**Background**

We build handling machines and sell them through dealers to packing plants, feed mills and bottlers. Their end-of-line crews stack sacks and cases by hand. They need a floor-mounted palletizing robot arm that lifts a full layer or a heavy sack, turns it and sets it down flat. We expect to sell 300 a year.

**Goals**

- Carry 100 kg, gripper included, to a reach of 2,512 mm.
- At 1.9 m from the centre of the base, work with the tool face anywhere from 0.3 to 1.6 m above the floor.
- Serve the full circle round the base, with no blind sector.
- Move the main axes at 115°/s or more, and turn the load at 250°/s or more.
- Keep the tool face level within 0.5° under full load, over the whole working range.
- Return to a taught point within ±0.5 mm.

**Constraints**

- The tool face is ISO 9409-1-100-6-M8, so that dealers' grippers fit.
- The gripper needs two air lines, 24 V and at least eight signals, with no loose cables along the arm.
- The arm weighs at most 850 kg, so that a small forklift can place it.
- It runs two shifts a day at 5 to 40 °C, in dust and washdown spray, to IP65.
- The supply is 400 V, three-phase. The controller has its own cabinet.
- Dealers must be able to sell the arm at about €25,000, which leaves us a works cost near €13,000.
- We are a machine-building shop that buys its castings. We have no gear grinder, and this volume will not pay for permanent metal casting dies.

---

## What 100 kg at full reach asks

The payload weighs 981 N. On a forearm of 1,020 mm it asks 981 × 1.02 = 1,000 N m of the elbow. On a lower arm of 1,010 mm it asks 990 N m of the shoulder. With the links' own weight I estimate 2,460 N m at the shoulder.

The tool face stands 227 mm ahead of the wrist pivot, so the load tips the wrist with 981 × 0.227 = 223 N m. The wrist's weight brings that to about 265 N m.

The two links open to 172° and span 2,025 mm. Reach is then 260 + 2,025 + 227 = 2,512 mm.

## Three choices that set the layout

| Question | Option | At the brief's limits | Result |
|---|---|---|---|
| Elbow drive | On the elbow | 40 kg × 9.81 × 1.01 m = 396 N m at the shoulder | Rejected |
| | On the shoulder axis, with crank and push rod | A 42 kg push rod asks 42 × 9.81 × 0.505 m = 208 N m there, but its forces are large | Chosen |
| Level tool face | Motor-driven tilt axis | Holds 265 N m; a reducer of the flange's size is rated at 245 | Rejected: a fifth and larger drive |
| | Parallelogram rods | No motor, but some sag | Chosen |
| Shoulder weight | Larger drive | Holds 2,460 N m; the elbow's drive gives 1,560 | Rejected: one more drive size |
| | Counterweight at 0.4 m | 1,570 / (9.81 × 0.4) = 400 kg | Breaks the mass limit |
| | Spring balancer | About 47 kg | Chosen |

The cost aim decides the second and third questions. Shoulder and elbow use the same type of reducer, motor plate and 4 kW motor, and the waist uses the same motor.

## Drives against loads

| Axis | Holding / speeding up, N m (estimated) | Drive rated / peak, N m | Speed |
|---|---|---|---|
| Waist | 0 / 2,400 | 1,500 / 4,400 | 128°/s |
| Shoulder | 1,020 / 3,000 | 1,560 / 3,900 | 131°/s |
| Elbow | 1,110 / 2,700 | 1,560 / 3,900 | 131°/s |
| Flange | 0 / 225 | 220 / 610 | 297°/s |

Rated torque at shoulder and elbow is 12.7 N m × 145 × 0.85 = 1,565 N m, against 1,568 for the reducer. Their motors turn at 131 × 145 / 6 = 3,170 rpm, and may reach 4,500. The flange figure is for a 100 kg case of 600 × 400 mm, 4.3 kg m², brought to speed in 0.1 s.

The waist motor stands 150 mm behind the axis and leaves the middle free for cables. Its 24-tooth pinion drives a 96-tooth wheel ahead of a hollow 34.86:1 reducer. We have no gear grinder, so the gears are hobbed and hardened, and a supplier grinds their flanks. The mesh has 0.2 mm of play. The reducer divides that: 0.2 / 120 / 34.86 × 2,512 = 0.12 mm at full reach.

## The push rod's 55 kN

Crank and forearm tail are both 370 mm long. With the elbow folded to 19°, the crank lies 11° from the rod's line. The drive's peak then gives 3,900 / (0.370 × sin 11°) = 55 kN.

The rod pulls on the near side, 364 mm from the elbow reducer's output face. That reducer would see a 20 kN m tilting moment. So a journal carries the crank in both walls of the lower arm's drum, on bearings of 200 and 55 mm bore, and leaves the reducer the torque.

The rod's pins overhang their bearings. The bearing next to the load takes about 67 kN at the forearm's tail and 74 kN at the crank's shorter hub, against a static rating of 122 kN.

## Balancer and levelling

Two nested springs pull an ear 195 mm from the shoulder axis. With the arm level they give about 8.7 kN on a lever of 181 mm, or 1,570 N m.

Two rods and a triangle at the elbow tie the wrist to the turret. Their short sides are 295 and 300 mm. At the arm's rear limit the lower rod lies 15.5° from its short side, so its lever falls to 79 mm and its force rises to 265 / 0.079 = 3.4 kN. Sag grows there too. Both parallelograms need longer short sides before release. If sag falls with the square of their length, bringing 0.9° down to 0.5° takes √(0.9 / 0.5) = 1.34 times, or about 400 mm. Whether the turret's lug, the triangle and the wrist's horn clear the arms at that size has to be worked out. The tool face must then be measured within 0.5° at both ends of travel, with 100 kg on it.

## Past half a turn, and the other stops

A fixed waist stop would leave a blind sector. Here a finger on the turret pushes a swinging lever across to one of two posts, which allows ±182°. Six polyurethane buffers guard both ends of the shoulder, of the elbow and of the angle between the arms. The flange has no hard stop.

## Cables through the middle

The harness passes a 56 mm tube in the waist, whose liners narrow it to 48 mm, then runs inside both arms. The waist twists it by up to 182° over 345 mm, or 528° a metre. Cables up to 4 mm thick bear 500, so power and signals are split into thin cables. Before release, their run along the axis must grow to 380 mm: 182 / 0.38 = 479° a metre. The clip that holds them on the turret has to rise 35 mm for that, toward the swinging crank; its room there and the leads' new lengths have to be worked out. Two 8 mm air hoses go with them. The model doesn't have this longer run or the longer levelling sides yet: it still has 345 mm for the cables, and short sides of 295 and 300 mm.

## Materials and processes

| Pieces | Material | Process | Reason |
|---|---|---|---|
| Base, turret, motor plates | Grey iron | Sand cast, machined | Their weight does not load the arm's drives |
| Lower arm, crank, push rod, triangle, levelling rods, barrel | Ductile iron | Sand cast, bored | Tough under rod forces and shocks |
| Forearm, wrist housing | Aluminium A356 | Sand cast, bored | An iron forearm with the same walls adds about 44 kg, or 436 N m at the shoulder |
| Linkage pins, elbow shaft | 42CrMo4 | Turned, ground | Bending beside the bearings |
| Caps, spacers | C45 | Turned | Light loads |
| Waist gears | 16MnCr5 | Hobbed, case hardened, ground by a supplier | Wear |
| Covers, panel, band | DC01 sheet | Laser cut, bent or rolled where needed | No forming dies |

Sand patterns suit 300 a year. Hollow castings need cores with prints, so the drum, fork and forearm have openings that also pass the harness. Most machined cast faces carry 3 mm of stock.

Motors, reducers, bearings, seals, buffers and sockets are bought.

## Assembly and service

The waist reducer goes under the turret, and both onto the base. Lower arm and crank drop between the cheeks, and their reducers and motors enter from outside. Forearm, push rod and triangle follow, then waist motor, balancer, wrist, levelling rods and harness. Panel and covers close the base.

Pivot grease nipples sit on the outside. Seal lips face outward, so fresh grease drives the old out. The encoder battery has its own hatch.

## Check against the brief

| Target | Verdict |
|---|---|
| 100 kg | To be tested; the drives cover the estimated loads |
| 2,512 mm reach | Met |
| 0.3 to 1.6 m high at 1.9 m | Met; top is 655 + 1,010 sin 62.4° + 1,020 sin 22° − 145 = 1,787 mm, and 655 + 1,010 sin 37.1° − 1,020 sin 53.4° − 145 = 300 mm is within the joints' range too |
| Full circle | Missed: the waist turns ±182°, but the cables bear only 500 × 0.345 = 172° each way, so 15° stays blind until their run is longer |
| 115 and 250°/s | Met: 128, 131 and 297°/s |
| Level within 0.5° | Missed at the ends of travel: estimated 0.4 to 0.9°, against 0.1 to 0.2° in the middle |
| ±0.5 mm | To be tested |
| 850 kg | Met: 715 kg specified; the first arm is weighed to confirm it |
| Tool face, gripper lines | Met: six M8 holes on a 100 mm circle; 24 V, two air lines and ten signals, against eight, run inside both arms |
| 400 V | Met: all four motors are 400 V types, fed from the controller's own cabinet |
| IP65, two shifts, 5 to 40 °C | To be tested; the waist's cable way is open and drains, and sheathed cables, earth wires and air hoses pass it. The life of reducers, bearings and balancer springs, and the motors' heating at 40 °C, must be worked out first |
| Cost | Not costed; served by shared drives, sand castings and no tilt motor. Quotes and machining hours must be added up against €13,000 before release |

Four weak spots stay open. The levelling rods lose stiffness near their dead centres, so their short sides must grow. The cables have only 4% in hand on twist, and that only with the longer run and if they twist evenly along it, so a harness must first be swung through ±182° until its life is known. Buffers and waist finger must be replaced after a full-speed crash; whether dealers can take that on is still to be asked. Heavy places in the castings may hold small voids, so the first ones are sectioned, and feeders or chills changed where voids show.

design.py (build123d, millimetres) builds the pieces and their assembly, and ends with product, the parts list, where each made piece names the folder of its shop programs. Its other words: bodies: what moves as one, the first standing still; joins: how the copies of a body hold; joints: a tree, each at 0 in the pose drawn; stops: copies that meet at the end of a range; loops: pins that close a linkage; couples: gears, screws, belts and cables; followers: pushed along until they touch; springs: their two ends; order: each copy with the way it comes from, and how far; show: about six seconds of the product at work; stands: false if it is held, hung or bolted down; mounted: what a wall, door or bench holds; pushed: stays until it is moved on; yearly: how many are made in a year; spec: the ratings, loads, sizes and flows of such a product; drives: what moves each axis; tools: tool points with their payload; unit: two parts of one bought reducer or screw; harnesses: wires and cables with their ends, holds and runs, cut to length. Part 1 of 5:

FILE: design.py
"""Four-axis palletizing robot: 100 kg payload, 2512 reach.

A link is built with X along it, Y a quarter turn on from there, and Z toward the push rod's side (the near side).
Base, turret and wrist housing are built upright. A casting is its skin, less its cored rooms, less its machining.
"""

import math
from collections import defaultdict, namedtuple
from functools import cache

from build123d import *


# ---------------------------------------------------------------- skeleton
SHOULDER = (260, 655)  # axes 2 and 3: ahead of the waist, above the floor
LOWER_ARM, FOREARM, CRANK = 1010, 1020, 370
WRIST_REACH, WRIST_DROP = 227, 145  # from the wrist pivot to the flange face
ARM_ANGLE, FOREARM_ANGLE, CRANK_ANGLE = 114.3, 18, 190
FLANGE_ANGLE = 15
REAR_LEVEL, FRONT_LEVEL = (295, 155.5), (300, 40)  # short sides of the levelling parallelograms: length, angle
EAR = (195, 88)  # balancer pin on the lower arm: radius, angle
TRUNNION, BALANCER_Y = (-284, 647), 149
LOWER_ROD_Y, UPPER_ROD_Y = 273, 183
WAIST_RANGE, SHOULDER_RANGE, ELBOW_RANGE, FLANGE_RANGE = 182, (-50, 97), (-22, 122), 360
# Buffers stand just beyond both ends of axis 2, of axis 3 and of the angle between the arms
# They take the drives' peak torque (7 to 15 MPa) before any metal meets, and a run into them at teaching speed. Like the waist's finger, they are replaced after a crash at full speed.
BUFFER_D, BUFFER_HEIGHT, LOW_BUFFER_HEIGHT, BUFFER_STUD, OVERRUN = 50, 40, 20, (10, 20), 0.5

# ---------------------------------------------------------------- shop sizes
DRAFT = 1.5  # degrees
LEAN = math.tan(math.radians(DRAFT))
STOCK = 3  # on cast faces that are machined
BORE_STOCK = 2  # a side, in cored bores
SLIP = 0.04  # comes off a spigot's diameter
CAP_PLAY = 0.16  # comes off the spigot of a cap or cover
PRESS = 0.02  # interference of a bearing ring on its seat (m5, N7); also the play of a ground pin in its eye
TIGHT = 0.07  # interference of a shaft or bush that nothing else holds
SHIM = 0.5  # behind the outer rings in the wrist's fork: chosen at assembly, it sets preload and centre
SHOULDER_FILLET = 1.5  # where a loaded pin steps down to its bearing
GAP = 2  # between machined faces that turn past each other
FINE_BREAK, EDGE_BREAK, CAST_BREAK = 0.3, 0.4, 0.8  # chamfers on the cut edges that a hand meets; the smallest in the caps' holes, the largest round the faces of cast bosses
PITCH = {3: 0.5, 4: 0.7, 5: 0.8, 6: 1, 8: 1.25, 10: 1.5, 12: 1.75, 16: 2, 20: 2.5, 24: 3}
TAP_DRILL = {3: 2.5, 4: 3.3, 5: 4.2, 6: 5, 8: 6.8, 10: 8.5, 12: 10.2, 16: 14, 20: 17.5, 24: 21}
CLEAR = {3: 3.4, 4: 4.5, 5: 5.5, 6: 6.6, 8: 9, 10: 11, 12: 13.5, 16: 17.5, 20: 22}
HEAD = {3: 5.5, 4: 7, 5: 8.5, 6: 10, 8: 13, 10: 16, 12: 18, 16: 24}  # ISO 4762
SOCKET = {3: 2.5, 4: 3, 5: 4, 6: 5, 8: 6, 10: 8, 12: 10, 16: 14}

# ---------------------------------------------------------------- pivots: bearings
Taper = namedtuple("Taper", "code bore od width cup grams corner", defaults=(0.8,))
BEARING_25, BEARING_40 = Taper(32005, 25, 47, 15, 11.5, 115), Taper(32008, 40, 68, 19, 14.5, 270)
BEARING_50, BEARING_65 = Taper(33110, 50, 85, 26, 20, 590, 1.6), Taper(33113, 65, 110, 34, 26.5, 1300, 1.6)  # static ratings 122 and 208 kN
Cap = namedtuple("Cap", "d thick circle screws screw spigot")
ROD_CAP, PIVOT_CAP, ELBOW_CAP = Cap(76, 9, 62, 4, 5, 8), Cap(104, 10, 90, 6, 6, 11), Cap(114, 10, 100, 6, 6, 8)
EAR_CAP = ROD_CAP._replace(screws=6)
NIPPLE_BOSS = (14, 3)  # diameter, height
# Each pivot's seal faces outward with its lip, which keeps dirt out and lets spent grease pass.
# An overhung pivot: two bearings back to back in a cored housing, a seal on the pin's land, a locknut, a cap.
# In a hub the outer rings are pressed in from each end onto shoulders; the inner rings slide on, and the nut clamps them to a spacer, whose length sets the preload.
# In a light pivot the spacer lies between the outer rings, which the cap clamps, and the nut sets the preload.
# The first bearing is the one at the sealed end, next to the load: of the push rod's 55 kN it takes 75, and the pin's shoulder there 150 MPa. room, core: the cored bores behind the two.
Pivot = namedtuple("Pivot", "name hub first bearing cap length boss room core land seal seal_width shoulder nut pitch nut_od nut_width")
MAIN = Pivot("Main", True, BEARING_50, BEARING_40, PIVOT_CAP, 140, 54, 74, 60, 60, 85, 8, 15, 35, 1.5, 52, 8)
LONG = MAIN._replace(name="Tail", length=210)
LIGHT = Pivot("Light", False, BEARING_25, BEARING_25, ROD_CAP, 50, 39, 40, 40, 32, 44, 7, 13, 20, 1, 32, 6)
CAGE_ROOM = {47: 44, 68: 65}  # by a bearing's outside: the bore of the cap that meets its outer ring's front, clear of the cage
ABUTMENT = 60  # the bore of the cap and shim that carry the back of a wrist bearing's outer ring
ROD_EYE, LEVEL_EYE, HORN_EYE = 44, 36, 84  # lengths of the seats of the flanged pins
# A fork: the bore in its prongs; half widths over the forearm's boss, inside the prongs and over them; the land that its seals run on.
Fork = namedtuple("Fork", "bearing cap bore boss inside outside land")
ELBOW_FORK, WRIST_FORK = Fork(BEARING_65, ELBOW_CAP, 80, 70, 73, 112, 80), Fork(BEARING_40, PIVOT_CAP, BEARING_40.od - PRESS, 54, 57, 97, 50)
WRIST_SEAL, ELBOW_SEAL = (WRIST_FORK.land, BEARING_40.od, 8), (ELBOW_FORK.land, BEARING_65.od, 10)
# The elbow's bearings stand back to back in the forearm's hub, in one grease room; the near one takes up to 125 kN. A nut clamps ring, inner rings and spacer
# against the shaft's shoulder, so their thrust closes through shaft and hub. Shaft and ring are each screwed to a prong, and tie the fork together.
Nut = namedtuple("Nut", "nut pitch nut_od nut_width")
ELBOW_NUT, ELBOW_HUB, ELBOW_CORE = Nut(65, 2, 85, 12), 132, 96
ELBOW_CONE = ELBOW_FORK.boss - ELBOW_SEAL[2] - 0.5  # the backs of the inner rings, from the middle plane
ELBOW_CUP = ELBOW_CONE - BEARING_65.width  # and of the outer rings
MARK_D, MARK_DEPTH = 5, 8  # zero marks: at its zero, a pin or a two-pin gauge goes into the holes on both sides of an axis

# ---------------------------------------------------------------- drives
Motor = namedtuple("Motor", "frame flange body brake length cap spigot pilot circle screw shaft shaft_length key end_screw")
BIG_MOTOR = Motor(134, 14, 118, 160, 200, 82, 110, 8, 145, 8, 24, 55, (8, 7, 25), 8)
WRIST_MOTOR = Motor(82, 10, 88, 122, 145, 58, 70, 6, 90, 5, 19, 33, (6, 6, 20), 6)
# Axes 2 and 3, as distances from the arm's middle plane
DRUM_R, DRUM_HALF, OUTPUT_FACE = 156, 114, 108
HOUSING_R, HOUSING_IN, HOUSING_OUT = 151, 118, 245
CASE_SEAT, PLATE_SEAT, PLATE_DISC, MOTOR_SEAT = 176, 200, 255, 268
ARM_CASE_D, ARM_FLANGE_D, ARM_NOSE_D, ARM_CASE_CIRCLE, ARM_OUTPUT_CIRCLE = 240, 280, 184, 260, 156
ARM_RATIO = 145
# The push rod pulls up to 55 kN, far to the near side. So the crank's journal has a bearing in each wall of the arm's drum, and its reducer is left with the torque
CRANK_BEARING, CRANK_BEARING_Y, STUB_BEARING, STUB_BEARING_Y, STUB_ROOT = (200, 250, 24), 91, (55, 100, 31), -68, 113
# Axis 1, as heights above the floor
BASE_TOP, BASE_CEILING, CARRIER_FOOT = 180, 150, 177
WAIST_FLANGE, TURRET_FOOT, FLOOR_UNDER, FLOOR_TOP, DOME_TOP, PEDESTAL_TOP = 212, 258, 312, 333, 350, 490
WAIST_CASE_D, WAIST_FLANGE_D, WAIST_CARRIER_D, WAIST_CASE_CIRCLE, WAIST_OUTPUT_CIRCLE = 285, 346, 240, 316, 180
MODULE, PINION_TEETH, WHEEL_TEETH, BACKLASH, WAIST_RATIO = 2.5, 24, 96, 0.1, 34.86
WAIST_MOTOR_X = -MODULE * (PINION_TEETH + WHEEL_TEETH) / 2
WHEEL_Z, WHEEL_WIDTH, WHEEL_HUB, WHEEL_CIRCLE = 294, 22, 28, 100
CENTRE_BEARING, PINION_BEARING, PINION_BEARING_Z = (80, 100, 10), (40, 80, 18), 378  # bore, outside, width
DRAIN, DRAIN_Z, DRAIN_RING = (-18, 103), 164, (12, 2)  # grease goes in at the pedestal, through pinion bearing, gears and carrier, and out by the base; the dome's plug is the vent
TUBE_D, TUBE_BORE, TUBE_CIRCLE, TUBE_SEAL, TUBE_SEAL_Z = 65, 56, 85, (65, 85, 10), 334
# Axis 4, as heights above the wrist pivot
WRIST_SEAT, WRIST_MOTOR_Z, WRIST_OUTPUT = -78, -20, -121
WRIST_CASE_D, WRIST_FLANGE_D, WRIST_CARRIER_D, WRIST_CASE_CIRCLE, WRIST_OUTPUT_CIRCLE = 113, 133, 94, 123, 80
WRIST_RATIO, FLANGE_DOWEL = 81, (8, 20)
FLANGE_DOWEL_HOLE = 8.1  # the carrier's pilot centres the flange and the screws carry its torque; the dowel only clocks it
FLANGE_MARK = -90  # both zero marks of axis 4: on the reducer's case from straight ahead, on the flange from its tool dowel

CENTRE = ((0, 0),)
ON_END = (Align.CENTER, Align.CENTER, Align.MIN)


# ---------------------------------------------------------------- places and patterns
def polar(radius, angle, about=(0, 0)):
    return (about[0] + radius * math.cos(math.radians(angle)), about[1] + radius * math.sin(math.radians(angle)))


def circle(d, count, start=0):
    return tuple(polar(d / 2, start + 360 * k / count) for k in range(count))


def corners(x, y):
    return ((x, y), (-x, y), (-x, -y), (x, -y))


def shifted(spots, by):
    return tuple((x + by[0], y + by[1]) for x, y in spots)


def mirrored(points):
    """A half outline, closed by its image about X."""
    return [*points, *((x, -y, *r) for x, y, *r in reversed(points) if y)]


def cap_screws(cap):
    return circle(cap.circle, cap.screws, 45 if cap.screws == 4 else 0)


def up(z, x=0, y=0):
    return Plane((x, y, z), (1, 0, 0), (0, 0, 1))


def down(z, x=0, y=0):
    return Plane((x, y, z), (1, 0, 0), (0, 0, -1))


def near(y, x=0, z=0):
    return Plane((x, y, z), (1, 0, 0), (0, -1, 0))


def far(y, x=0, z=0):
    return Plane((x, y, z), (1, 0, 0), (0, 1, 0))


def ahead(x, y=0, z=0):
    return Plane((x, y, z), (0, 1, 0), (1, 0, 0))


def behind(x, y=0, z=0):
    return Plane((x, y, z), (0, -1, 0), (-1, 0, 0))


def radial(r, angle, z, about=(0, 0)):
    return Plane((*polar(r, angle, about), z), (0, 0, 1), (*polar(1, angle), 0))


def flipped(plane):
    return Plane(plane.origin, plane.x_dir, -plane.z_dir)


def link(at, angle, y=0):
    return Location(Plane((at[0], y, at[1]), (math.cos(math.radians(angle)), 0, math.sin(math.radians(angle))), (0, -1, 0)))


def edgewise(at, angle, z):
    """On a link's edge, looking the way of the angle."""
    return radial(0, angle, z, at)


def upright(at, angle, y):
    """The same on the turret: at is ahead and up."""
    return Plane(link((0, 0), 0) * Location(edgewise(at, angle, -y)))


ELBOW = polar(LOWER_ARM, ARM_ANGLE, SHOULDER)
WRIST = polar(FOREARM, FOREARM_ANGLE, ELBOW)
CRANK_PIN, TAIL_PIN = polar(CRANK, CRANK_ANGLE, SHOULDER), polar(CRANK, CRANK_ANGLE, ELBOW)
ANCHOR, HORN = polar(*REAR_LEVEL, SHOULDER), polar(*FRONT_LEVEL)
EAR_PIN = polar(EAR[0], ARM_ANGLE + EAR[1], SHOULDER)
BALANCER_SPAN = math.dist(TRUNNION, EAR_PIN)
BALANCER_ANGLE = math.degrees(math.atan2(EAR_PIN[1] - TRUNNION[1], EAR_PIN[0] - TRUNNION[0]))
ARM_CASE_SCREWS = circle(ARM_CASE_CIRCLE, 12, 15)
ARM_OUTPUT_SCREWS = circle(ARM_OUTPUT_CIRCLE, 3, 50) + circle(ARM_OUTPUT_CIRCLE, 3, 70)  # pairs between the three spur gears
JOURNAL_SCREWS = circle(ARM_OUTPUT_CIRCLE, 3)
WAIST_CASE_SCREWS, WAIST_OUTPUT_SCREWS = circle(WAIST_CASE_CIRCLE, 12, 15), circle(WAIST_OUTPUT_CIRCLE, 9)
WRIST_CASE_SCREWS, WRIST_OUTPUT_DOWEL = circle(WRIST_CASE_CIRCLE, 16, 180 / 16), circle(WRIST_OUTPUT_CIRCLE, 1, 105)
WRIST_OUTPUT_SCREWS = tuple(spot for start in (15, 45, 75) for spot in circle(WRIST_OUTPUT_CIRCLE, 3, start))  # their friction carries 1300 N m
TUBE_SCREWS, WHEEL_SCREWS = circle(TUBE_CIRCLE, 4, 45), circle(WHEEL_CIRCLE, 6)


# ---------------------------------------------------------------- sketches and bodies
def contour(points):
    """A closed wire through corners (x, y), or (x, y, radius) where they are rounded."""
    ends = []
    for before, here, after in zip([points[-1], *points], points, [*points[1:], points[0]]):
        corner, radius = Vector(here[:2]), here[2] if len(here) > 2 else 0
        back, on = (Vector(before[:2]) - corner).normalized(), (Vector(after[:2]) - corner).normalized()
        if radius:
            half = math.radians(back.get_angle(on)) / 2
            ends.append((corner + back * (radius / math.tan(half)), corner + (back + on).normalized() * (radius / math.sin(half) - radius), corner + on * (radius / math.tan(half))))
        else:
            ends.append((corner,))
    edges = []
    for here, after in zip(ends, [*ends[1:], ends[0]]):
        if len(here) > 1:
            edges.append(Edge.make_three_point_arc(*here))
        edges.append(Edge.make_line(here[-1], after[0]))
    return Wire(edges)


def outline(points, plane=Plane.XY):
    face = Face(contour(points))
    return plane * (face if face.normal_at().Z > 0 else Face(contour(points[::-1])))


def prism(points, low, high, plane=Plane.XY):
    return Solid.extrude(outline(points, plane.offset(low)), plane.z_dir * (high - low))


def slab(points, low, high, parting=None, edge=0, plane=Plane.XY):
    """An outline from low to high along the plane's normal, drafted both ways from the parting, its rims rounded."""
    with BuildPart() as body:
        if parting is None:
            extrude(outline(points, up(low)), high - low)
        else:
            for end in {low, high} - {parting}:
                face = outline(points, up(parting)) if end > parting else outline([(x, -y, *r) for x, y, *r in points], down(parting))
                extrude(face, abs(end - parting), taper=DRAFT)
        if edge:
            rims = body.edges().group_by(Axis.Z)
            fillet([e for end, rim in ((low, rims[0]), (high, rims[-1])) if end != parting for e in rim], edge)
    return plane * body.part.solid()


def spun(points, plane=Plane.XY, angle=360):
    """A half section (radius, height), revolved about the plane's normal."""
    return plane * Solid.revolve(outline(points, Plane.XZ), angle, Axis.Z)


def rod(d, low, high, plane=Plane.XY):
    return Solid.make_cylinder(d / 2, high - low, plane.offset(low))


def boss(r, low, high, parting=None, edge=2, plane=Plane.XY):
    """A cast round that has the radius r at its narrow end and is widest at the parting."""
    if parting is None:
        return spun([(0, low), (r, low, edge), (r, high, edge), (0, high)], plane)
    wide = r + LEAN * max(high - parting, parting - low)
    side = [(wide - LEAN * abs(z - parting), z, edge * (z != parting)) for z in sorted({low, parting, high})]
    return spun([(0, low), *side, (0, high)], plane)


def beam(rows, wall=0, count=28):
    """A smooth limb along X through rows (x, y0, y1, half width, corner radius); with wall, the room inside it."""
    rates = [[(q - p) / (b[0] - a[0]) for p, q in zip(a, b)] for a, b in zip(rows, rows[1:])]
    slopes = [rates[0], *([2 * p * q / (p + q) if p * q > 0 else 0 for p, q in zip(a, b)] for a, b in zip(rates, rates[1:])), rates[-1]]
    wires = []
    for i in range(count):
        x = rows[0][0] + (rows[-1][0] - rows[0][0]) * i / (count - 1)
        k = min(sum(row[0] <= x for row in rows), len(rows) - 1) - 1
        h = rows[k + 1][0] - rows[k][0]
        t = (x - rows[k][0]) / h
        _, y0, y1, half, r = ((1 + 2 * t) * (1 - t) ** 2 * a + t * (1 - t) ** 2 * h * p + t * t * (3 - 2 * t) * b + t * t * (t - 1) * h * q
                              for a, b, p, q in zip(rows[k], rows[k + 1], slopes[k], slopes[k + 1]))
        y0, y1, half, r = y0 + wall, y1 - wall, half - wall, max(r - wall, 6)
        lean = LEAN * half
        wires.append(Plane.YZ.offset(x) * contour(mirrored([(y1, 0), (y1 - lean, half, r), (y0 + lean, half, r), (y0, 0)])))
    return Solid.make_loft(wires)


# ---------------------------------------------------------------- machined features
# A feature starts in its plane, at each of its spots, and goes down by its depth. free: the diameter that is open before.
# arc: the angles between which a chamfer runs, where its edge isn't a whole circle.
Cut = namedtuple("Cut", "kind name plane spots d depth free lead arc", defaults=(0, 0, None))
DRILL_POINT, JIG_POINT = math.tan(math.radians(20)), math.tan(math.radians(31))  # points of 140 and 118 degrees
PAD_CORNER = 8
POINT_CLEAR = 0.5  # the chamfer mill's point runs so far beside the edge that it breaks


def milled(name, plane, d, depth, free=0, lead=0, spots=CENTRE):
    return Cut("mill", name, plane, spots, d, depth, free, lead)


def faced(name, plane, d, free=0, stock=STOCK, spots=CENTRE):
    return Cut("face", name, plane.offset(stock + 0.5), spots, d, stock + 0.5, free)


def rimmed(name, plane, d, depth):
    """A round outside, cut from its cast stock."""
    return Cut("rim", name, plane, CENTRE, d, depth, d + 2 * STOCK + 4)


def padded(name, plane, size, stock=STOCK, spots=CENTRE):
    return Cut("pad", name, plane.offset(stock + 0.5), spots, size, stock + 0.5)


def bored(name, plane, d, depth, free, lead=0):
    return Cut("bore", name, plane, CENTRE, d, depth, free, lead)


def as_cast(plane, d, depth):
    return Cut("core", "core", plane, CENTRE, d, depth, d)


def drilled(name, plane, spots, d, depth):
    return Cut("drill", name, plane, spots, d, depth)


def reamed(name, plane, spots, d, depth):
    return Cut("ream", name, plane, spots, d, depth)


def tapped(name, plane, spots, d, depth):
    return Cut("tap", name, plane, spots, d, depth)


def broken(name, plane, d, size=CAST_BREAK, arc=None):
    """The chamfer round the outside of a face."""
    return Cut("edge", name, plane, CENTRE, d, size + POINT_CLEAR, d, size, arc)


def countersunk(name, plane, spots, d, size=EDGE_BREAK, arc=None, inside=POINT_CLEAR):
    """The chamfer in the mouths of holes. inside: how far the cutter's point runs from the wall."""
    return Cut("mouth", name, plane, spots, d, size + inside, d, size, arc)


def zero_mark(plane, depth=MARK_DEPTH):
    return Cut("jig", "zero mark", plane, CENTRE, MARK_D, depth)


def gauge_holes(plane):
    """Beside a zero mark: the setting gauge is screwed on here."""
    return tapped("gauge screws", plane, circle(18, 2, 90), 3, 6)


def sunk(name, plane, spots, screw, through, deep=None):
    """Clearance holes with counterbores for socket cap screws."""
    return [drilled(name, plane, spots, CLEAR[screw], through + 0.5),
            Cut("sink", name + " heads", plane, spots, HEAD[screw] + 1, deep or screw + 0.5, CLEAR[screw])]


def pilot(cut):
    """Diameter and full depth of what is drilled for a hole."""
    if cut.kind == "tap":
        return TAP_DRILL[cut.d], cut.depth + 2 * PITCH[cut.d]
    return (cut.d - 0.3, cut.depth + 1.5) if cut.kind == "ream" else (cut.d, cut.depth)


def point_circle(cut):
    """The radius on which the chamfer mill's point runs."""
    return cut.d / 2 + (cut.depth - cut.lead) * (1 if cut.kind == "edge" else -1)


def swarf(cut):
    """What a feature takes away, at each of its spots."""
    if cut.kind == "pad":
        tool = prism([(*p, PAD_CORNER) for p in corners(cut.d[0] / 2, cut.d[1] / 2)], -cut.depth, 0)
    elif cut.kind == "rim":
        tool = spun([(cut.d / 2, 0), (cut.free / 2, 0), (cut.free / 2, -cut.depth), (cut.d / 2, -cut.depth)])
    elif cut.kind in ("edge", "mouth"):
        r, (start, end) = point_circle(cut), cut.arc or (0, 360)
        inner = [(r - cut.depth, 0)] if cut.kind == "edge" or cut.arc else [(0, -cut.depth), (0, 0)]
        tool = spun([*inner, (r + cut.depth, 0), (r, -cut.depth)], Plane.XY.rotated((0, 0, start)), end - start)
    elif cut.kind in ("drill", "jig", "ream", "tap"):
        d, depth = pilot(cut)
        mouth = [(cut.d / 2, 0), (cut.d / 2, -cut.depth), (d / 2, -cut.depth)] if d < cut.d else [(d / 2, 0)]
        tool = spun([(0, 0), *mouth, (d / 2, -depth), (0, -depth - (JIG_POINT if cut.kind == "jig" else DRILL_POINT) * d / 2)])
    else:
        mouth = [(cut.d / 2 + cut.lead, 0), (cut.d / 2, -cut.lead)] if cut.lead else [(cut.d / 2, 0)]
        tool = spun([(0, 0), *mouth, (cut.d / 2, -cut.depth), (0, -cut.depth)])
    return [Location(cut.plane) * Pos(*spot) * tool for spot in cut.spots]


def machine(cuts):
    """Cuts the features from the part that is being built."""
    add([shape for cut in cuts if cut.kind != "core" for shape in swarf(cut)], mode=Mode.SUBTRACT)


def cup_backs(pivot):
    """Where the backs of the two outer rings stand, from the housing's sealed end. A hub's cap stays 1 off its ring."""
    return pivot.shoulder + pivot.first.cup, pivot.length - pivot.cap.spigot - pivot.bearing.cup - pivot.hub


def cone_backs(pivot):
    inner, outer = cup_backs(pivot)
    return inner - pivot.first.width, outer + pivot.bearing.width


def housing_cuts(pivot, plane):
    """The housing of an overhung pivot; the plane is its sealed end and looks toward the cap."""
    top, foot, seat = plane.offset(pivot.length), flipped(plane), pivot.bearing.od - PRESS
    inner, outer = cup_backs(pivot)
    if pivot.hub:
        seats = [bored("bearing seat", top, seat, pivot.length - outer, pivot.core, 0.8), as_cast(foot, pivot.room, outer - 13), bored("bearing and seal seat", foot, pivot.first.od - 2 * PRESS, inner, pivot.room, 0.8)]
    else:
        seats = [bored("seal seat", foot, pivot.seal, pivot.seal_width, pivot.core, 0.8), bored("bearing seat", top, seat, pivot.length - pivot.shoulder, pivot.core, 0.8),
                 faced("room for the cage", plane.offset(cone_backs(pivot)[0]), CAGE_ROOM[pivot.bearing.od], pivot.core)]
    return [faced("cap face", top, 2 * pivot.boss + 10, pivot.core), faced("seal face", foot, 2 * pivot.boss + 10, pivot.room), as_cast(top, pivot.core, pivot.length + STOCK),
            *seats, tapped("cap screws", top, cap_screws(pivot.cap), pivot.cap.screw, 16)]


def eye_cuts(pivot, plane, length):
    """The seat of a flanged pin; the plane is the face under its flange."""
    cored = pivot.land - 2 * BORE_STOCK
    return [faced("flange face", plane, 2 * pivot.boss + 8, cored), faced("eye face", flipped(plane.offset(-length)), 2 * pivot.boss + 8, cored),
            bored("pin seat", plane, pivot.land, length + STOCK + 0.5, cored, 0.8),
            tapped("pin screws", plane, cap_screws(pivot.cap), pivot.cap.screw, 16)]


def eye_edges(plane):
    """Both rims of a levelling pin's eye."""
    return [broken("flange face", plane, 2 * LIGHT.boss), broken("eye face", flipped(plane.offset(-LEVEL_EYE)), 2 * LIGHT.boss)]


def rod_end_cuts(plane, wider=0, arc=None):
    """The light housing at a rod's end, with both its rims broken. wider, arc: of the rim on the cap's side, where the bar lies close to it."""
    return [*housing_cuts(LIGHT, plane), broken("cap face", plane.offset(LIGHT.length), 2 * LIGHT.boss + wider, arc=arc), broken("seal face", flipped(plane), 2 * LIGHT.boss)]


def prong_cuts(fork, plane):
    cored = round(fork.bore) - 2 * BORE_STOCK
    return [faced("cap face", plane, fork.cap.d + 14, cored), bored("seat in the prong", plane, fork.bore, fork.outside - fork.inside + 1, cored, 0.8),
            tapped("cap screws", plane, cap_screws(fork.cap), fork.cap.screw, 16)]


def motor_cuts(motor, plane, cored):
    return [milled("motor pilot", plane, motor.spigot, motor.pilot + 1, cored, 1),
            tapped("motor screws", plane, circle(motor.circle, 4, 45), motor.screw, 2.5 * motor.screw)]


def buffer_holes(*planes):
    return [tapped("buffer", plane, CENTRE, BUFFER_STUD[0], BUFFER_STUD[1] + 3) for plane in planes]


def cored_bores(cuts):
    """The sand that stands in each bore that goes through."""
    return [rod(c.free, -c.depth - 1, STOCK + 1, c.plane) for c in cuts if c.kind == "core" or (c.kind == "bore" and round(c.d - c.free) == 2 * BORE_STOCK)]


def casting(skin, rooms, cuts):
    with BuildPart() as piece:
        add(skin)
        for room in rooms:
            add(room, mode=Mode.SUBTRACT)
        machine(cuts)
    return piece.part


# ---------------------------------------------------------------- base
# On all castings the pattern maker rounds the inside corners that are drawn sharp
FOOT_UNDER, FOOT_TOP, BOLT_SEAT = 12, 29, 26
FOOT_QUARTER = [(260, 55, 250), (243, 126, 30), (259, 166, 14), (259, 197, 12), (136, 242, 30), (112, 241, 14), (94, 233, 14), (60, 238)]
LOBE = [(246, 136, 8), (258, 166, 12), (258, 196, 11), (136, 241, 28), (108, 239, 8), (100, 190, 12), (190, 110, 12)]
FLARE = [(22, 254, 232, 2.9), (33, 240, 226, 2.55), (50, 229, 217, 2.15), (80, 217, 209, 2.02), (120, 207, 204, 2), (160, 201.5, 201, 2), (BASE_TOP + STOCK, 199, 199, 2)]  # height, half length, half width, fullness
BOX_BACK, BOX_HALF, BOX_TOP, BOX_WALL, PANEL_STOCK = -478, 162, 168, 13, 5
ANCHORS, DOWELS = corners(134, 200) + corners(216, 150), ((212, 192), (-212, -192))
ANCHOR_SEAT, LEVER_POST = 40, 38
SEAT_RIMS = [arc for a, b in ((10, 125), (-65, 130)) for arc in ((a, b), (180 - b, 180 - a), (180 + a, 180 + b), (-b, -a))]  # between these angles each seat's rim lies on the flat of its foot
TRANSPORT_PADS, TRANSPORT_FACE, TRANSPORT_HOLES = (-60, 60), 244, (27, 67)
LEVER_X, LEVER_Z, STOP_POSTS, STOP_SEAT, STOP_HEIGHT = -355, 200, ((-290, -62), (-290, 62)), 171, 43
POST_SPIGOT, POST_PRESS = (30, 35), 0.04  # the steel posts are pressed into bosses under the box's roof, as tightly as grey iron bears
BOX_PAD, BASE_RIM, DOWEL_D, DOWEL_SEAT = (-392, -80), 395, 12, 30
NAMEPLATE, NAMEPLATE_SCREWS = up(BOX_TOP + 9, *BOX_PAD), circle(24, 2)
COVER_D, COVER_SEAT, COVER_SCREWS = 390, 15, circle(370, 8, 22.5)
PANEL, PANEL_OPENING, PANEL_PLANE = (300, 136), (256, 96), behind(BOX_BACK, 0, 90)
PANEL_PITCH = (70, 58)  # so close that the panel presses its gasket between the screws too
PANEL_SCREWS = tuple((i * PANEL_PITCH[0], j * PANEL_PITCH[1]) for i in range(-2, 3) for j in range(-1, 2) if abs(i) == 2 or j)
HATCH_PLANE, HATCH_D, HATCH_OPENING, HATCH_SCREWS = far(157, -393, 85), 122, 90, circle(107, 6, 30)  # over the cell and the encoder plugs
HATCH_SEAT, HATCH_SUNK = HATCH_D + 3, 5
BULKHEAD, BULKHEAD_WALL, SEAL_D = behind(-250, 0, 80), 12, 64  # it shuts the box off from the waist's open cable way
EARTH, DRAIN_PLUG = behind(-440, -66, 58), far(197, DRAIN[0], DRAIN_Z)


def superellipse(z, a, b, n):
    turns = [math.radians(k * 10) for k in range(36)]
    radii = [(abs(math.cos(t) / a) ** n + abs(math.sin(t) / b) ** n) ** (-1 / n) for t in turns]
    return Wire([Edge.make_spline([Vector(-r * math.cos(t), -r * math.sin(t), z) for r, t in zip(radii, turns)], periodic=True)])


@cache
def base_skin():
    with BuildPart() as skin:
        add(Solid.make_loft([superellipse(*row) for row in FLARE]))
        add(slab(mirrored(FOOT_QUARTER + [(-x, y, *r) for x, y, *r in reversed(FOOT_QUARTER)]), FOOT_UNDER, FOOT_TOP, FOOT_UNDER, 3))
        for sx, sy in corners(1, 1):
            add(slab([(sx * x, sy * y, r) for x, y, r in LOBE], -STOCK, FOOT_UNDER, FOOT_UNDER))
        add(slab(mirrored([(-122, 146, 16), (-207, 84, 36), (-252, 94, 60), (-294, 134, 24), (-294, BOX_HALF, 15), (BOX_BACK - PANEL_STOCK, BOX_HALF, 16)]), FOOT_UNDER, BOX_TOP, FOOT_UNDER, 9))
        add(spun([(BASE_RIM / 2, BASE_TOP + STOCK + 1), (198.2, BOX_TOP - 1), (203, BOX_TOP - 1), (205, BOX_TOP - 8, 2), (220, BOX_TOP - 8, 2), (224, BASE_TOP + STOCK + 1)]), mode=Mode.SUBTRACT)  # rim and gutter
        for x in TRANSPORT_PADS:
            for side in (-1, 1):
                add(slab([(x + u, side * (TRANSPORT_FACE - 26) + v, 6) for u, v in corners(17, 30)], FOOT_UNDER, 82, FOOT_UNDER, 3))
        add(boss(LEVER_POST / 2, BOX_TOP - 1, LEVER_Z + STOCK, BOX_TOP - 1, plane=up(0, LEVER_X)))
        for post in STOP_POSTS:
            add(spun([(0, BOX_TOP - 1), (23, BOX_TOP - 1), (18, STOP_SEAT + STOCK), (0, STOP_SEAT + STOCK)], up(0, *post)))
        add(slab([(*p, 7) for p in corners(22, 12)], -1, 9, -1, 2, up(BOX_TOP, *BOX_PAD)))
    return skin.part


def base_rooms():
    inside = BOX_HALF - BOX_WALL - 3
    bulkhead = prism(corners(100, 100), -BULKHEAD_WALL, 0, BULKHEAD) - rod(SEAL_D, -BULKHEAD_WALL, 0, BULKHEAD)
    lug = prism([(-13, -39), (13, -39), (11, 11, 8), (-11, 11, 8)], -20, STOCK, EARTH)
    sockets = [boss(29, STOP_SEAT - POST_SPIGOT[1] - 10, BOX_TOP, BOX_TOP, 6, up(0, *post)) for post in STOP_POSTS]
    return [spun([(0, -STOCK), (172, -STOCK), (172, 32, 4), (194, 44, 10), (182, BASE_CEILING - STOCK, 18), (31, BASE_CEILING - STOCK), (31, BASE_TOP + STOCK + 1), (0, BASE_TOP + STOCK + 1)]),
            slab(mirrored([(-150, 66), (-252, 66, 30), (-312, 122, 14), (-312, inside, 12), (BOX_BACK + 20, inside, 14)]), FOOT_UNDER + BOX_WALL, BOX_TOP - 24, edge=8) - [bulkhead, lug, *sockets],
            prism([(*p, 10) for p in corners(PANEL_OPENING[0] / 2, PANEL_OPENING[1] / 2)], -30, 10, PANEL_PLANE)]


def transport_holes(way):
    return [(x, way * z) for x in TRANSPORT_PADS for z in TRANSPORT_HOLES]


BASE_CUTS = [
    padded("feet", down(0), (170, 144), spots=corners(180, 176)),
    faced("floor cover seat", down(COVER_SEAT), COVER_D + 4, 344),
    faced("ceiling", down(BASE_CEILING), 300, 62),
    tapped("floor cover screws", down(COVER_SEAT), COVER_SCREWS, 5, 12),
    tapped("tube screws", down(BASE_CEILING), TUBE_SCREWS, 5, 13),
    faced("top", up(BASE_TOP), 410, 62),
    milled("carrier pilot", up(BASE_TOP), WAIST_CARRIER_D, BASE_TOP - CARRIER_FOOT, 62, 0.8),
    milled("tube hole", up(CARRIER_FOOT), TUBE_D + 1, CARRIER_FOOT - BASE_CEILING + 1, 62),
    drilled("carrier screws", up(CARRIER_FOOT), WAIST_OUTPUT_SCREWS, CLEAR[16], CARRIER_FOOT - BASE_CEILING + 1),
    milled("drain seal seat", up(CARRIER_FOOT, *DRAIN), DRAIN_RING[0] + 2 * DRAIN_RING[1], 0.75 * DRAIN_RING[1]),
    drilled("drain", up(CARRIER_FOOT, *DRAIN), CENTRE, 8, CARRIER_FOOT - DRAIN_Z + 1),
    faced("anchor seats", up(BOLT_SEAT), ANCHOR_SEAT, stock=46, spots=ANCHORS[:4]),
    faced("anchor seats", up(BOLT_SEAT), ANCHOR_SEAT, stock=14, spots=ANCHORS[4:]),
    faced("dowel seats", up(BOLT_SEAT), DOWEL_SEAT, spots=DOWELS),
    milled("anchor holes", up(BOLT_SEAT), CLEAR[20], BOLT_SEAT + 0.5, spots=ANCHORS),
    milled("dowel holes", up(BOLT_SEAT), 11.6, BOLT_SEAT + 0.5, spots=DOWELS),
    *[bored("dowel hole", up(BOLT_SEAT, *spot), DOWEL_D, BOLT_SEAT + 0.5, 11.6) for spot in DOWELS],
    faced("lever post", up(LEVER_Z, LEVER_X), 46), broken("lever post", up(LEVER_Z, LEVER_X), LEVER_POST),
    tapped("lever screw", up(LEVER_Z, LEVER_X), CENTRE, 10, 24),
    faced("stop post seats", up(STOP_SEAT), 48, spots=STOP_POSTS),
    milled("stop post holes", up(STOP_SEAT), POST_SPIGOT[0] - 0.6, POST_SPIGOT[1] + 1, spots=STOP_POSTS),
    *[bored("stop post hole", up(STOP_SEAT, *post), POST_SPIGOT[0], POST_SPIGOT[1] + 1, POST_SPIGOT[0] - 0.6, SHOULDER_FILLET) for post in STOP_POSTS],
    tapped("nameplate pad", NAMEPLATE, NAMEPLATE_SCREWS, 5, 10), countersunk("nameplate pad", NAMEPLATE, NAMEPLATE_SCREWS, 5),
    broken("top", up(BASE_TOP), BASE_RIM), countersunk("anchor holes", up(BOLT_SEAT), ANCHORS, CLEAR[20], inside=2),
    *[countersunk("anchor seats", up(FOOT_TOP), [spot], ANCHOR_SEAT, arc=arc) for spot, arc in zip(ANCHORS, SEAT_RIMS)],
    countersunk("dowel seats", up(FOOT_TOP), DOWELS, DOWEL_SEAT), countersunk("dowel holes", up(BOLT_SEAT), DOWELS, DOWEL_D),
    padded("panel face", PANEL_PLANE, (2 * BOX_HALF + 16, 176), stock=PANEL_STOCK),
    tapped("panel screws", PANEL_PLANE, PANEL_SCREWS, 5, 14),
    faced("earth seat", EARTH, 30), tapped("earth screw", EARTH, CENTRE, 6, 13),
    faced("plug seat", DRAIN_PLUG, 16, stock=5), drilled("drain way", DRAIN_PLUG, CENTRE, TAP_DRILL[10], DRAIN_PLUG.origin.Y - DRAIN[1] + 3), tapped("drain plug", DRAIN_PLUG, CENTRE, 10, 11),
    faced("hatch seat", HATCH_PLANE, HATCH_SEAT, stock=HATCH_SUNK), countersunk("hatch seat", HATCH_PLANE.offset(HATCH_SUNK), CENTRE, HATCH_SEAT, HATCH_SUNK - 1),
    milled("hatch", HATCH_PLANE, HATCH_OPENING, BOX_WALL),
    tapped("hatch screws", HATCH_PLANE, HATCH_SCREWS, 4, 6.5),
    *[cut for plane, way in ((near(-TRANSPORT_FACE), 1), (far(TRANSPORT_FACE), -1)) for cut in (
        padded("transport pads", plane, (40, 84), stock=4, spots=[(x, way * 47) for x in TRANSPORT_PADS]),
        tapped("transport holes", plane, transport_holes(way), 12, 22), countersunk("transport holes", plane, transport_holes(way), 12))]]
WAIST_MARK = 70  # degrees round from straight ahead
BASE_HOLES = [zero_mark(radial(198.5, WAIST_MARK, BASE_TOP - 7))]


def make_base():
    return casting(base_skin(), base_rooms(), BASE_CUTS + BASE_HOLES)


# ---------------------------------------------------------------- turret
# Sections of the tub: height, half width, where the flat cheek ends, nose.
TUB = [(FLOOR_UNDER, 186, 70, 238), (400, 199, 165, 320), (470, 209, 250, 367), (560, 218, 275, 398), (670, 226, 280, 402)]
TUB_WALL, WING_WALL, WING_Y, NOTCH_Z = 24, 20, 175, 420
NECK_R, TRUNNION_BOSS = 177, 42
PEDESTAL_RIBS = shifted(circle(BIG_MOTOR.circle - 16, 4, 45), (WAIST_MOTOR_X, 0))
BLEND_SIZE, HOUSING_BLEND = 20, [(190, 7), (213, 2.5), (236, 2), (259, 1.8), (282, 2), (305, 8)]  # angle round the shoulder, and how far the cove has run out into the metal there
TUB_DRAINS = ((172, -90), (172, 90))
CHEEK_EDGE = [(-24, FLOOR_UNDER), (45, 478), (84, 560), (108, 671)]
WING = [(-154, FLOOR_UNDER, 6), (20, FLOOR_UNDER), (60, 480), (-58, 436, 6), (-88, 446, 6), (-172, 421, 6)]
WING_WINDOW = [(-100, FLOOR_TOP + 2, 5), (-2, FLOOR_TOP + 2, 5), (32, 415, 5)]
BRACKET = [(-258, FLOOR_UNDER + 2), (-190, FLOOR_UNDER + 2), (-226, 450, 60), (TRUNNION[0] + 40, TRUNNION[1]), (TRUNNION[0] - 40, TRUNNION[1]), (-283, 470, 200)]
BRACKET_OUT, BRACKET_WALL, TRUNNION_SEAT = 121, 23, 36  # from the balancer's middle plane
BRACE_PLANE = Plane((-240, 257, 0), (*polar(1, -26), 0), (*polar(1, -116), 0))  # a rib leads the balancer's pull from the far bracket into the wing
LUG_FACE = LOWER_ROD_Y - LIGHT.length / 2 - GAP - LEVEL_EYE
FINGER_PLANE, FINGER_SCREWS = ahead(240, 0, 279), circle(30, 2)
# The drive's peak puts 17 kN on the stop finger. Its head has a slot that fits a tongue on the lug and takes the moment; the screws are left with 9 kN of shear each.
FINGER_HALF, TONGUE, FINGER_LIP = 28, 22, (7, 5)  # lip: thick, deep
ANCHOR_EYE = near(LUG_FACE, *ANCHOR)
TRUNNION_PLANES = (near(BALANCER_Y - BRACKET_OUT, *TRUNNION), far(BALANCER_Y + BRACKET_OUT, *TRUNNION))
TURRET_POSTS = [up(DOME_TOP, 98, 30), up(DOME_TOP, 20, -110), up(DOME_TOP, -150, -110), up(424, 128, -150)]
BUSH_PLANE, BUSH_D = far(204, 190, 452), 32  # the far motor's lead passes its cheek here
EDGE_SLOPE = math.degrees(math.atan2(CHEEK_EDGE[3][1] - CHEEK_EDGE[2][1], CHEEK_EDGE[3][0] - CHEEK_EDGE[2][0]))
CLIP_PLANE = Plane(link(polar(48, EDGE_SLOPE, CHEEK_EDGE[2]), EDGE_SLOPE, -209) * Rot(-90, 0, 0))  # the near motor's lead goes round the cheek's edge
TURRET_PLUGS = [near(-68, WAIST_MOTOR_X, 464), up(DOME_TOP, -15, -72)]
# Buffers for the crank's underside, the arm's ear and the pad at the end of the drum's slot, each square to what strikes it
CRANK_STOP, EAR_STOP, DRUM_STOP = (278, 70.5, 6.8), (EAR[0], 42, EAR[1]), (132, -8, -69)  # the struck face: lever, how far it lies beside that radius, and the radius's angle on its link


def buffer_seat(stop, link_angle, way, y, height=BUFFER_HEIGHT):
    lever, beside, angle = stop
    angle += link_angle + way * OVERRUN
    return upright(polar(beside + way * height, angle + 90, polar(lever, angle, SHOULDER)), angle - 90 * way, y)


BUFFERS = [buffer_seat(CRANK_STOP, CRANK_ANGLE - FOREARM_ANGLE - ELBOW_RANGE[0], 1, -140), buffer_seat(EAR_STOP, 90 - SHOULDER_RANGE[0], 1, 94), buffer_seat(DRUM_STOP, 90 - SHOULDER_RANGE[1], -1, 46, LOW_BUFFER_HEIGHT)]


def tub(wall=0):
    wires = []
    for z, half, flat, nose in TUB:
        half, flat, nose = half - wall, flat - wall / 2, nose - wall
        back = [Vector(flat, half, z), Vector(-120 - wall, half, z), Vector(-120 - wall, -half, z), Vector(flat, -half, z)]
        wires.append(Wire([*(Edge.make_line(a, b) for a, b in zip(back, back[1:])), Edge.make_three_point_arc(back[-1], (nose, 0, z), back[0])]))
    return Solid.make_loft(wires)


def housing_blend(side):
    """The cove between a cheek and its housing."""
    outside, wires = tub(), []
    for angle, sunk_by in HOUSING_BLEND:
        root, toe = (outside.find_intersection_points(Axis((x, side * HOUSING_OUT, z), (0, -side, 0)))[0][0] for x, z in (polar(HOUSING_R + r, angle, SHOULDER) for r in (0, BLEND_SIZE)))
        along_housing, along_cheek = Vector(0, side, 0), (toe - root).normalized()
        outward = along_housing + along_cheek
        root -= outward * sunk_by
        cove = Edge.make_three_point_arc(root + along_housing * BLEND_SIZE, root + outward * 0.3 * BLEND_SIZE, root + along_cheek * BLEND_SIZE)
        wires.append(Wire([cove, Edge.make_line(cove @ 1, root - outward * 7), Edge.make_line(root - outward * 7, cove @ 0)]))
    return Solid.make_loft(wires)

@cache
def turret_skin():
    with BuildPart() as skin:
        add(tub())
        add(tub(TUB_WALL) & prism(corners(500, 300), FLOOR_TOP, 700), mode=Mode.SUBTRACT)
        add(prism([(-200, 300), (CHEEK_EDGE[0][0] - 5, 300), (*CHEEK_EDGE[1], 200), (*CHEEK_EDGE[2], 200), CHEEK_EDGE[3], (-200, 671)], -300, 300, near(0)), mode=Mode.SUBTRACT)
        add(prism([(-HOUSING_IN - 3, NOTCH_Z, 55), (HOUSING_IN + 3, NOTCH_Z, 55), (HOUSING_IN + 3, 700), (-HOUSING_IN - 3, 700)], 200, 450, ahead(0)), mode=Mode.SUBTRACT)
        add(spun([(EAR[0] - 24, 186), (EAR[0] + 24, 186), (EAR[0] + 9, 200, 8), (EAR[0] - 9, 200, 8)], far(0, *SHOULDER))
            & prism([(0, 480), (155, 480), (155, 530), (140, 545), (140, 600), (0, 600)], -300, 0, near(0)), mode=Mode.SUBTRACT)  # room for the eye's nipple
        # neck, floor and the dome over the waist gears
        add(spun([(0, TURRET_FOOT - STOCK), (NECK_R, TURRET_FOOT - STOCK), (182, FLOOR_UNDER + 4), (0, FLOOR_UNDER + 4)]))
        add(slab([(60, -183), (60, 183), (-100, 183, 40), (-190, 271, 10), (-260, 271, 10), (-260, 10, 30), (-215, -70, 30), (-152, -183, 10)], FLOOR_UNDER + 0.5, FLOOR_TOP + 0.5, edge=3))
        add(spun([(0, 320), (158, 320), (152, 337), (146, 342), (66, 342), (58, DOME_TOP), (0, DOME_TOP)]))
        # motor pedestal and the bulge round the pinion
        add(slab([(*p, 14) for p in corners(67, 67)], 428, PEDESTAL_TOP + STOCK, edge=3, plane=up(0, WAIST_MOTOR_X)))
        add(spun([(0, 276), (46, 276, 14), (48, FLOOR_UNDER + 4), (60, FLOOR_UNDER + 4), (60, 432), (0, 432)], up(0, WAIST_MOTOR_X)))
        for spot in PEDESTAL_RIBS:
            add(rod(34, 325, 440, up(0, *spot)))
        for side, plane in ((-1, near(0, *SHOULDER)), (1, far(0, *SHOULDER))):
            add(spun([(0, HOUSING_IN), (HOUSING_R - 3, HOUSING_IN), (HOUSING_R, HOUSING_IN + 2.5), (HOUSING_R, HOUSING_OUT, 5), (0, HOUSING_OUT)], plane))
            add(housing_blend(side))
            add(slab([(HOUSING_R + u, v, 3) for u, v in corners(6, 16)], HOUSING_IN + 2, HOUSING_IN + 26, plane=plane))  # zero mark
        add(rod(2 * LIGHT.boss + 8, 150, 250, far(0, *EAR_PIN)), mode=Mode.SUBTRACT)  # the balancer's pin is fitted through here
        add(prism([polar(170, 58), polar(141, 88), polar(141, 100), polar(170, 132), polar(200, 95)], -BALANCER_Y - 28, -HOUSING_IN + 5, near(0, *SHOULDER)), mode=Mode.SUBTRACT)  # room for the balancer's eye
        for side in (-1, 1):
            add(slab(WING, side * WING_Y - WING_WALL / 2, side * WING_Y + WING_WALL / 2, edge=3, plane=near(0)))
            add(prism([(side * 124, 530), (side * 124, 420), (side * 150, 420), (side * 196, 470), (side * 200, 530)], 232, 250, ahead(0)))  # gusset
        add(prism(WING_WINDOW, 160, 230, near(0)), mode=Mode.SUBTRACT)
        # balancer brackets and the wall between them
        for plane, low in zip(TRUNNION_PLANES, (BRACKET_OUT - BRACKET_WALL + 1, -BRACKET_OUT + 1)):
            add(slab(BRACKET, low - BALANCER_Y, low - BALANCER_Y + BRACKET_WALL - 2, edge=3, plane=near(0)))
            add(spun([(0, -BRACKET_WALL), (TRUNNION_BOSS - 1, -BRACKET_WALL), (TRUNNION_BOSS, 0.8 - BRACKET_WALL), (TRUNNION_BOSS, STOCK), (0, STOCK)], plane))
        add(prism([(-254, 320), (-236, 320), (-256, 470, 6), (-274, 470, 6)], -BALANCER_Y - 110, 110 - BALANCER_Y, near(0)))
        add(slab([(0, 322), (190, 322), (190, 415, 6), (0, 470)], -9, 9, edge=3, plane=BRACE_PLANE))
        # lug of the lower levelling rod
        add(slab([polar(36, 75, ANCHOR), polar(36, 235, ANCHOR), (85, 650, 80), (125, 610), (215, 790), (110, 782, 150)], -LUG_FACE - LEVEL_EYE + 7, -LUG_FACE - 3, edge=4, plane=near(0)))
        add(rod(2 * LIGHT.boss, -LEVEL_EYE - STOCK, STOCK, ANCHOR_EYE))
        # lug of the stop finger
        add(slab([(170, 264), (243, 266, 4), (243, 294, 4), (228, 300), (228, 320), (170, 320)], -FINGER_HALF, FINGER_HALF, edge=3, plane=near(0)))
        for plane in (*TURRET_POSTS, TURRET_PLUGS[1]):
            add(rod(24, FLOOR_TOP - 6 - plane.origin.Z, STOCK * (plane in TURRET_PLUGS), plane))
        # two struts and a fin carry the buffers
        seat, half = BUFFERS[2], BUFFER_D / 2
        top = sorted(((p.X, p.Z) for p in (seat.from_local_coords((0, side * (half + 1))) for side in (-1, 1))), reverse=True)
        fin = prism([(165, 328), (238, 328), (292, 390), *top, (216, 532, 8)], -seat.origin.Y - half, half - seat.origin.Y, near(0))
        add([shape & tub(TUB_WALL / 2) & rod(900, FLOOR_TOP - 6, 600) for shape in (fin, *(rod(BUFFER_D + 4, -160, 0, plane) for plane in BUFFERS[:2]))])
        add(rod(22, -10, STOCK, TURRET_PLUGS[0]))
    return skin.part


def turret_rooms():
    case, flange = ARM_CASE_D / 2, ARM_FLANGE_D / 2
    cheek = [(0, HOUSING_IN - 1), (case + 3, HOUSING_IN - 1), (case + 3, CASE_SEAT - 20), (case - STOCK, CASE_SEAT - 14), (case - STOCK, CASE_SEAT + STOCK),
             (flange - 2, CASE_SEAT + STOCK), (flange - 2, HOUSING_OUT + 1), (0, HOUSING_OUT + 1)]
    return [spun([(0, TURRET_FOOT - STOCK - 1), (131, TURRET_FOOT - STOCK - 1), (129, 319), (127, 321), (36, 321), (36, DOME_TOP + 1), (0, DOME_TOP + 1)]),
            spun([(0, 287), (34, 287), (36, 289), (36, PINION_BEARING_Z + 13), (46, PINION_BEARING_Z + 31), (48, PEDESTAL_TOP + STOCK + 1), (0, PEDESTAL_TOP + STOCK + 1)], up(0, WAIST_MOTOR_X)),
            spun(cheek, near(0, *SHOULDER)), spun(cheek, far(0, *SHOULDER)), *cored_bores(TURRET_CUTS)]


ANCHOR_CUTS = [*eye_cuts(LIGHT, ANCHOR_EYE, LEVEL_EYE), *eye_edges(ANCHOR_EYE)]
TURRET_CUTS = [
    faced("reducer face", down(TURRET_FOOT), 362, 262), broken("reducer face", down(TURRET_FOOT), 2 * NECK_R),
    milled("reducer pilot", down(TURRET_FOOT), WAIST_CASE_D, 11, 260, 1),
    milled("centre bearing seat", down(321), CENTRE_BEARING[1] - PRESS, WHEEL_Z + WHEEL_HUB + CENTRE_BEARING[2] - 321, 72, 0.8),
    milled("tube seal seat", down(332), TUBE_SEAL[1], TUBE_SEAL_Z + TUBE_SEAL[2] - 332, 72),
    faced("inner ring relief", down(TUBE_SEAL_Z - 1), 93, TUBE_SEAL[1], 1),
    tapped("case screws", down(TURRET_FOOT), WAIST_CASE_SCREWS, 12, 22),
    padded("motor face", up(PEDESTAL_TOP, WAIST_MOTOR_X), (136, 136)), *motor_cuts(BIG_MOTOR, up(PEDESTAL_TOP, WAIST_MOTOR_X), 95),
    bored("pinion bearing seat", up(PINION_BEARING_Z + 22, WAIST_MOTOR_X), PINION_BEARING[1], 22.4, 72),  # it floats, comes out with the motor, and is led in by the cast funnel
    *[cut for plane, deep in zip(TURRET_PLUGS, (25, 32)) for cut in (faced("plug seat", plane, 28), tapped("grease plug", plane, CENTRE, 10, deep))],
    *[cut for plane in (near(0, *SHOULDER), far(0, *SHOULDER)) for cut in (
        milled("reducer recess", plane.offset(HOUSING_OUT), ARM_FLANGE_D + 2, HOUSING_OUT - CASE_SEAT - STOCK - 0.5, ARM_FLANGE_D - 4, 0.8),
        faced("reducer seat", plane.offset(CASE_SEAT), ARM_FLANGE_D + 2, ARM_CASE_D - 2 * STOCK),
        milled("reducer pilot", plane.offset(CASE_SEAT), ARM_CASE_D, 19, ARM_CASE_D - 2 * STOCK, 1),
        tapped("reducer screws", plane.offset(CASE_SEAT), ARM_CASE_SCREWS, 10, 28))],
    faced("cable bush seat", BUSH_PLANE, BUSH_D + 10, stock=7), milled("cable bush hole", BUSH_PLANE, BUSH_D, 30),
    *ANCHOR_CUTS,
    *[cut for plane in TRUNNION_PLANES for cut in (
        faced("trunnion face", plane, 92, TRUNNION_SEAT - 2 * BORE_STOCK), broken("trunnion face", plane, 2 * TRUNNION_BOSS),
        bored("trunnion seat", plane, TRUNNION_SEAT, BRACKET_WALL + 1, TRUNNION_SEAT - 2 * BORE_STOCK, 0.8),
        tapped("trunnion screws", plane, cap_screws(ROD_CAP), ROD_CAP.screw, 16))],
    padded("finger face", FINGER_PLANE, (2 * FINGER_HALF + 10, 40)),
    padded("finger tongue", FINGER_PLANE.offset(-FINGER_LIP[1] - 0.5), (2 * FINGER_HALF + 20, 18), STOCK + FINGER_LIP[1] + 0.5, circle(TONGUE + 18, 2, 90)),
    tapped("finger screws", FINGER_PLANE, FINGER_SCREWS, 8, 22)]
TURRET_HOLES = [tapped("cable clip", CLIP_PLANE, CENTRE, 5, 12), *[tapped("tie post", plane, CENTRE, 8, 15) for plane in TURRET_POSTS], *buffer_holes(*BUFFERS),
                Cut("jig", "drains", down(FLOOR_UNDER), TUB_DRAINS, 10, FLOOR_TOP - FLOOR_UNDER + 1),
                zero_mark(radial(179, WAIST_MARK, TURRET_FOOT + 12)), *[zero_mark(ahead(SHOULDER[0] + HOUSING_R + 6, side * (HOUSING_IN + 14), SHOULDER[1]), 6) for side in (-1, 1)]]


def make_turret():
    return casting(turret_skin(), turret_rooms(), TURRET_CUTS + TURRET_HOLES)


# ---------------------------------------------------------------- motor plate: Z counts from the arm's middle plane
PLATE_PAD, PLATE_PLUGS, PLATE_SCREW_SEAT, CLAMP_PAD_X = 79, circle(190, 2, 90), 233, 94
PULLER_HOLES, PLUG_SEAT, CLAMP_PAD, CLAMP_PAD_HOLES = circle(ARM_CASE_CIRCLE, 2, 150), 19, up(PLATE_DISC + 3, CLAMP_PAD_X), circle(62, 2, 90)
PLATE_D = ARM_FLANGE_D + 1  # cut with the pilot: 0.5 a side in the turret's recess, and 2 of wall beside the screw heads


@cache
def motor_plate_skin():
    with BuildPart() as skin:
        rim = PLATE_D / 2 + STOCK
        revolve(outline([(0, PLATE_SEAT - STOCK), (rim + 1, PLATE_SEAT - STOCK), (rim, HOUSING_OUT, 1), (116, HOUSING_OUT, 3), (112, PLATE_DISC, 3), (0, PLATE_DISC)], Plane.XZ))
        pad = [(PLATE_PAD, 56, 12), (56, PLATE_PAD, 12), (-56, PLATE_PAD, 12), (-PLATE_PAD, 56, 12)]
        add(slab(mirrored(pad), PLATE_DISC - 1, MOTOR_SEAT + STOCK, PLATE_DISC - 1, 10))
        add(slab([(CLAMP_PAD_X + u, v, 8) for u, v in corners(9, 41)], PLATE_DISC - 1, PLATE_DISC + 3, PLATE_DISC - 1, 1.5))
    return skin.part


def motor_plate_rooms():
    return [spun([(0, PLATE_SEAT - STOCK - 1), (110, PLATE_SEAT - STOCK - 1), (106, 236, 10), (46, 238, 4), (44, MOTOR_SEAT + STOCK + 1), (0, MOTOR_SEAT + STOCK + 1)])]


MOTOR_PLATE_CUTS = [
    faced("reducer face", down(PLATE_SEAT), PLATE_D + 12, 218),
    rimmed("rim", down(PLATE_SEAT), PLATE_D, HOUSING_OUT - PLATE_SEAT + 1),
    milled("reducer pilot", down(PLATE_SEAT), ARM_CASE_D, 9, 216, 1),
    faced("motor face", up(MOTOR_SEAT), 200, 88), *motor_cuts(BIG_MOTOR, up(MOTOR_SEAT), 88),
    *sunk("reducer screws", up(HOUSING_OUT), ARM_CASE_SCREWS, 10, HOUSING_OUT - PLATE_SEAT, HOUSING_OUT - PLATE_SCREW_SEAT),
    broken("rim", up(HOUSING_OUT), PLATE_D, EDGE_BREAK), countersunk("reducer screws", up(HOUSING_OUT), ARM_CASE_SCREWS, HEAD[10] + 1),
    tapped("puller holes", up(HOUSING_OUT), PULLER_HOLES, 10, 25), countersunk("puller holes", up(HOUSING_OUT), PULLER_HOLES, 10),
    tapped("grease plugs", up(PLATE_DISC), PLATE_PLUGS, 10, 23),
    faced("plug seats", up(PLATE_DISC - 2), PLUG_SEAT, stock=2, spots=PLATE_PLUGS), countersunk("plug seats", up(PLATE_DISC), PLATE_PLUGS, PLUG_SEAT),
    tapped("clamp pad", CLAMP_PAD, CLAMP_PAD_HOLES, 6, 12), countersunk("clamp pad", CLAMP_PAD, CLAMP_PAD_HOLES, 6)]


def make_motor_plate():
    return casting(motor_plate_skin(), motor_plate_rooms(), MOTOR_PLATE_CUTS)


# ---------------------------------------------------------------- lower arm
ARM_ROWS = [(60, -134, 24, 106, 24), (150, -131, 17, 96, 28), (300, -122, 13, 84, 30), (500, -110, 19, 73, 28), (680, -98, 29, 73, 24),
            (760, -96, 32, 86, 16), (835, -106, 36, 100, 8), (900, -91, 43, 100, 7), (LOWER_ARM, -58, 56, 100, 7)]
ARM_WALL, FORK_FLOOR = 11, 745
PRONG_FACE, PRONG_COVE, PRONG_FLAT = ARM_ROWS[-1][3], 14, [(920, -76), (LOWER_ARM, -48), (LOWER_ARM, 46), (920, 35)]  # the elbow's bosses blend into the flats of the prongs
SLOT_FAR, SLOT_NEAR, SLOT_ANGLES = -92, 15, (6, DRUM_STOP[2])  # the drum is open between these faces, all round but for the beam's root
DRUM_ROOM = (136, -STUB_BEARING_Y - STOCK)  # radius and near end
CARRIER_PAD = (96, 112)  # radii inside and at the drum's face: the beam's core leaves the near wall whole round the carrier's screws
EAR_FACE, EAR_SEAT = LIGHT.length / 2 + GAP + EAR_CAP.thick - BALANCER_Y, 38
EAR_PLANE = down(EAR_FACE, *polar(*EAR))
EAR_WEB = [polar(150, -14), (205, -30, 10), (205, 50, 30), polar(37, EAR[1] - 30, polar(*EAR)), *(polar(EAR_STOP[1], EAR[1] + 90, polar(r, EAR[1])) for r in (EAR[0] + 28, 144)),
           *(polar(153, a) for a in (EAR[1], 64, 40, 16))]  # it leads the balancer's pull into the beam's root
TAIL_BUFFER = edgewise((712, 33), 86.6, -24)  # the forearm's tail meets it when the elbow is open
DRUM_MARK = radial(DRUM_R + 3, -90, 98)
ELBOW_MARK, MARK_PAD = (71, -17), 87  # on the near prong: radius and angle, and the pad's face
ARM_CLAMPS, CLAMP_WALL, CLAMP_SEAT = [down(-84, 270, -56), down(-71, 660, -26)], 28, 18  # the harness clamps are screwed on from outside


def ear():
    return slab(EAR_WEB, EAR_FACE + 1, EAR_FACE + EAR_SEAT - 2, edge=4) + boss(LIGHT.boss, -EAR_SEAT, STOCK, plane=EAR_PLANE)
